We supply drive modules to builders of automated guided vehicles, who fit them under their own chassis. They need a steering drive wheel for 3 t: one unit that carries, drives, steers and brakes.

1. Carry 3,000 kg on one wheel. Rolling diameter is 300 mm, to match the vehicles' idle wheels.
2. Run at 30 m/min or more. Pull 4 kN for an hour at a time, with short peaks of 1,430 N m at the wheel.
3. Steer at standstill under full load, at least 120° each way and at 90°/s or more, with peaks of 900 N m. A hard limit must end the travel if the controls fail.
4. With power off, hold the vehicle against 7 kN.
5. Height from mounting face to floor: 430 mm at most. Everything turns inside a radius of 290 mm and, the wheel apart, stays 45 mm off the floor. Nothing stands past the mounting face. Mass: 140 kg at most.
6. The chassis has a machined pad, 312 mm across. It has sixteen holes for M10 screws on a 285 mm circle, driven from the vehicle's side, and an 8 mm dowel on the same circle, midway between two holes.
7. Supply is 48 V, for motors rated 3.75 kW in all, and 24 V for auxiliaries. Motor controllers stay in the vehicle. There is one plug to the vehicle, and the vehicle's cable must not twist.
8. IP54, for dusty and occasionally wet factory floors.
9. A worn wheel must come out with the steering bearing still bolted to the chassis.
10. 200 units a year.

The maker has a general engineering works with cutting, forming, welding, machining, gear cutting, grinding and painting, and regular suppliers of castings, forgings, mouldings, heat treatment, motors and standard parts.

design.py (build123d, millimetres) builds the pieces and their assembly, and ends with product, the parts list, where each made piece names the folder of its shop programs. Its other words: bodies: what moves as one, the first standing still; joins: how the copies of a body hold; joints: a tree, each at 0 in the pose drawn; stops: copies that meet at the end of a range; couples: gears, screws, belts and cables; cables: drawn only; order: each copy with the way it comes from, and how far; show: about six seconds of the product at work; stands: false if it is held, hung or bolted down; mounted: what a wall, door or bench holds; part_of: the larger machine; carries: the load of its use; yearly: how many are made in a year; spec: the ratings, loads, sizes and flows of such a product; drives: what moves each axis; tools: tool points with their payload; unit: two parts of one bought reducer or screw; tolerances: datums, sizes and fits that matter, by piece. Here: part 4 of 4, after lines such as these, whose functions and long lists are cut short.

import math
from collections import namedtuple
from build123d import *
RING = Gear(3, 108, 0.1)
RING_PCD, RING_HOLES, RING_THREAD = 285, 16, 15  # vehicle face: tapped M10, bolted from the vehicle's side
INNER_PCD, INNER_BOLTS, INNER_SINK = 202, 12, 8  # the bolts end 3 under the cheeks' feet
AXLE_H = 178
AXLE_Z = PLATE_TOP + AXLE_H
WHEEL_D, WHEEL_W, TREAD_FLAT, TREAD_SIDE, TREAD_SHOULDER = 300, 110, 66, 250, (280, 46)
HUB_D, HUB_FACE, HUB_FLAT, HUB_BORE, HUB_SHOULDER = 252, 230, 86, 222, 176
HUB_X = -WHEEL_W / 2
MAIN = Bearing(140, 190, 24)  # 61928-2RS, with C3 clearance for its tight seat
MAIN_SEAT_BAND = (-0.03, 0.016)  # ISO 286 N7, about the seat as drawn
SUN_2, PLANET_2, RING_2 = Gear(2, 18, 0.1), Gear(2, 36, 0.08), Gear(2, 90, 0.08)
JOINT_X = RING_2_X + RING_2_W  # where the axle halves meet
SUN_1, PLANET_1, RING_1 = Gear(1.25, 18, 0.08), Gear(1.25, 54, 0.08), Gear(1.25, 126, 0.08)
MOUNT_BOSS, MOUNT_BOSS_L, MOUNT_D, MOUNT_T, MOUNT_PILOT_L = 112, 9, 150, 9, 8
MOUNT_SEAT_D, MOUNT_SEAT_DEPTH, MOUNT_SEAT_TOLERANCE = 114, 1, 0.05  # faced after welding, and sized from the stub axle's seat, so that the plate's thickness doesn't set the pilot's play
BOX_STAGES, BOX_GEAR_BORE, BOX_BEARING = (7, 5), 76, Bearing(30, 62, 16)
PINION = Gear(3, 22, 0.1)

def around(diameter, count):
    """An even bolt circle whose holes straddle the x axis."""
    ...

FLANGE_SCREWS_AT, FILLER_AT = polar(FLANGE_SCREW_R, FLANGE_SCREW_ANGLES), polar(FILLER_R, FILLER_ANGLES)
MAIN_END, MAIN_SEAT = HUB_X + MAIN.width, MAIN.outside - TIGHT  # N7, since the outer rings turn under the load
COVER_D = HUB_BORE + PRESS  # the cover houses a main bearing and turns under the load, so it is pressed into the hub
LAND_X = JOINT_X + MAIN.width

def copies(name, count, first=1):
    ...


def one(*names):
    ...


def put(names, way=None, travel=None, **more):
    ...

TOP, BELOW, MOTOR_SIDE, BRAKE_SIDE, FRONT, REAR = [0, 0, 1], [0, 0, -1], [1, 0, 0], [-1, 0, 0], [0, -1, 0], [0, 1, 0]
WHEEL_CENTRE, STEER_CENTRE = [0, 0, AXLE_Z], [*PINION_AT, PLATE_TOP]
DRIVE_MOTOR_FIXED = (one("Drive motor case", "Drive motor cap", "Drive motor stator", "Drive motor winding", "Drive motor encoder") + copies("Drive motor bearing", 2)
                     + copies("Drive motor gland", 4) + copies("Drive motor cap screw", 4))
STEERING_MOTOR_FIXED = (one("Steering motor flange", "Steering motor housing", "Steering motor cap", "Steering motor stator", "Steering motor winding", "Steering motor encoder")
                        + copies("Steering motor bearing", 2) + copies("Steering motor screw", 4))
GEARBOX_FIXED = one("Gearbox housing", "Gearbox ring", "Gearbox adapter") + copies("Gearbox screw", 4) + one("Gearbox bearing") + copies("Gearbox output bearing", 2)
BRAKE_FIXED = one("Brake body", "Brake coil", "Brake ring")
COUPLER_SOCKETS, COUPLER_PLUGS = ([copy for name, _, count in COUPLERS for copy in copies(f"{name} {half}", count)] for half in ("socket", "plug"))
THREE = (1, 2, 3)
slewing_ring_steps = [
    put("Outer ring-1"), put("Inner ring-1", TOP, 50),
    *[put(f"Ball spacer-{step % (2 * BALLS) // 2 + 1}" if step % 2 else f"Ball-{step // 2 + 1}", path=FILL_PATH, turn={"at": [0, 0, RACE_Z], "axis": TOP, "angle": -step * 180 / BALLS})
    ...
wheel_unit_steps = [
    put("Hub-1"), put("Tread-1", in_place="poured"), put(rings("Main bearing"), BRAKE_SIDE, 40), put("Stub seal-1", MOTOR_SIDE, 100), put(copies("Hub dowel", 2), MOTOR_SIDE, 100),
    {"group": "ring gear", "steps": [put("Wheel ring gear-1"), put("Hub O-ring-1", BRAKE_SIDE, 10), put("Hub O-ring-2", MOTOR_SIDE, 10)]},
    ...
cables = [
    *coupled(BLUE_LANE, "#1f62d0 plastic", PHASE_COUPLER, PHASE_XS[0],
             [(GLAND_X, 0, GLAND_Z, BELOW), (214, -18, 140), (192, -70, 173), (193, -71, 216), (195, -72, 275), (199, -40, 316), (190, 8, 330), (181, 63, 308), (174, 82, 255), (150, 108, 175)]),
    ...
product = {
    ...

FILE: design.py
    "couples": [
        {"follows": "pinion", "drive": "steer", "ratio": RING.teeth / PINION.teeth, "between": ["Pinion-1", "Outer ring-1"]},
        {"follows": "gearbox stage", "drive": "pinion", "ratio": BOX_STAGES[1], "between": ["Gearbox stage-1", "Gearbox output-1"], "unit": True},
        {"follows": "steering rotor", "drive": "gearbox stage", "ratio": BOX_STAGES[0], "between": ["Gearbox input-1", "Gearbox stage-1"], "unit": True},
        *[{"follows": f"second planet {k}", "drive": "drive", "ratio": RING_2.teeth / PLANET_2.teeth, "between": [f"Second planet-{k}", "Wheel ring gear-1"]} for k in THREE],
        {"follows": "carrier", "drive": "second planet 1", "ratio": -PLANET_2.teeth / SUN_2.teeth, "between": ["Second sun-1", "Second planet-1"]},
        *[{"follows": f"first planet {k}", "drive": "carrier", "ratio": -RING_1.teeth / PLANET_1.teeth, "between": [f"First planet-{k}", "Fixed ring gear-1"]} for k in THREE],
        {"follows": "drive rotor", "drive": "carrier", "ratio": 1 + RING_1.teeth / SUN_1.teeth, "between": ["Input shaft-1", "First planet-1"]},
    ],
    "drives": [
        {"joint": "steer", "by": ["Steering motor stator-1", "Steering motor rotor-1"], "rated": 370, "peak": 900, "speed": 104},
        {"joint": "drive", "by": ["Drive motor stator-1", "Drive motor rotor-1"], "rated": 720, "peak": 1430, "speed": 225, "brake": True},
    ],
    "tools": [{"on": "Hub-1", "at": WHEEL_CENTRE, "payload_kg": 3000}],
    "carries": [{"on": ["Tread-1"], "newtons": 29400}],
    "tolerances": {
        **{name: {"features": [{"at": [MAIN_SEAT / 2, 0, MAIN.width / 2], "size": list(MAIN_SEAT_BAND)}, {"at": [diameter / 2, 0, LAND_X - origin], "size": band_name}]}
           for name, diameter, origin, band_name in (("Hub", HUB_BORE, HUB_X, "JS7"), ("Hub cover", COVER_D, JOINT_X, "js6"))},
        "Brake cheek": {"features": [{"at": [0, AXLE_H - MOUNT_BOSS / 4, MOUNT_SEAT_DEPTH], "place": MOUNT_SEAT_TOLERANCE}]},
    },
    "cables": cables,
    "order": [
        put("Plate-1"), put(copies("Foot dowel", 2), TOP, 20), put("Stop pin-1", BELOW, 30), put(copies("Limit switch", 2), TOP, 30), put(copies("Switch nut", 2), TOP, 35),
        put("Grease nipple-1", TOP, 20), put("Harness clamp-1", BELOW, 30), put(copies("Bracket screw", 4), BELOW, 40),
        # The harness comes ready made. Its ends are passed up the plate's slot and laid out, and then the duct and the cheeks go over them.
        put(COUPLER_SOCKETS, TOP, 30), put(copies("Switch plug", 2), TOP, 20), put("Harness tie-1", in_place="tied"), put("Cable duct-1", TOP, 30), put(copies("Duct nut", 2), TOP, 30),
        {"group": "fork", "steps": [put("Brake cheek-1"), put(copies("Saddle", 2), MOTOR_SIDE, 30), put("Motor cheek-1", MOTOR_SIDE, 30)]},
        put("@fork", TOP, 50), put(copies("Foot screw", 8), BELOW, 50), put("Brake side entry-1", BRAKE_SIDE, 20), put("Motor side entry-1", MOTOR_SIDE, 20),
        {"group": "slewing ring", "steps": slewing_ring_steps},
        put("@slewing ring", BELOW, 60), put(copies("Ring bolt", INNER_BOLTS), BELOW, 70),
        {"group": "socket", "steps": [put("Socket-1"), put("Socket bracket-1", BELOW, 20), put(copies("Socket screw", 4), BELOW, 20)]},
        put("@socket", BELOW, 60), put(copies("Socket screw", 4, 5), BELOW, 20),
        {"group": "wheel unit", "steps": wheel_unit_steps},
        put("Flange shim-1", MOTOR_SIDE, 30), put("@wheel unit", TOP, 220), put(copies("Flange screw", len(FLANGE_SCREWS_AT)), MOTOR_SIDE, 40),
        {"group": "brake mount", "steps": [put("Brake mount-1"), put("Shaft seal-1", BRAKE_SIDE, 15), put("Pilot O-ring-1", MOTOR_SIDE, 15)]},
        put("@brake mount", BRAKE_SIDE, 90), put(copies("Mount screw", 3), BRAKE_SIDE, 60), put("Brake key-1", TOP, 90),
        put(BRAKE_FIXED + ["Brake rotor-1"], BRAKE_SIDE, 50), put(copies("Brake screw", 3), BRAKE_SIDE, 70), put("Brake circlip-1", BRAKE_SIDE, 40), put("Brake cap-1", BRAKE_SIDE, 20),
        put("Motor O-ring-1", MOTOR_SIDE, 30), put(DRIVE_MOTOR_FIXED + ["Drive motor rotor-1"], MOTOR_SIDE, 50), put(copies("Drive motor screw", 4), MOTOR_SIDE, 170),
        {"group": "gearbox", "steps": [put(GEARBOX_FIXED + one("Gearbox output", "Gearbox stage", "Gearbox input")),
                                       put("Pinion-1", BELOW, 45), put("Pinion washer-1", BELOW, 15), put("Pinion screw-1", BELOW, 30)]},
        put("@gearbox", TOP, 300),
        *[put(f"{name}-{k}", path=[[0, 0, 21], [x, y, 0], [0, 0, 250]]) for name in ("Washer", "Steering screw") for k, (x, y) in enumerate(around(26, 4), 1)],
        put(STEERING_MOTOR_FIXED + ["Steering motor rotor-1"], TOP, 50), put(copies("Washer", 4, 5), TOP, 110), put(copies("Steering screw", 4, 5), TOP, 120),
        put("Clamp screw-1", FRONT, 60), put("Hole plug-1", FRONT, 20), put("Encoder plug-1", BRAKE_SIDE, 30), put(COUPLER_PLUGS, REAR, 30),
    ],
    "show": [
        {"move": {"drive": 220}, "seconds": 1.2},
        {"move": {"steer": 90, "drive": 380}, "seconds": 1.2},
        {"move": {"drive": 560}, "seconds": 1},
        {"move": {"steer": -90, "drive": 220}, "seconds": 2},
        {"move": {"steer": 0, "drive": 0}, "seconds": 1.2},
    ],
    "spec": {
        "grams": 110000,
        "size": [None, None, AXLE_Z + WHEEL_D / 2],
        "volts": 48, "watts": 3750,
        "ip": 54,  # with the socket mated, and the spur plug mated or capped
        "mates": [["Outer ring-1", f"PCD {RING_PCD}"]],
        "loads": [{"joint": "drive", "newton_metres": 1430}, {"joint": "steer", "newton_metres": 900}],  # the drives' peaks
    },
}
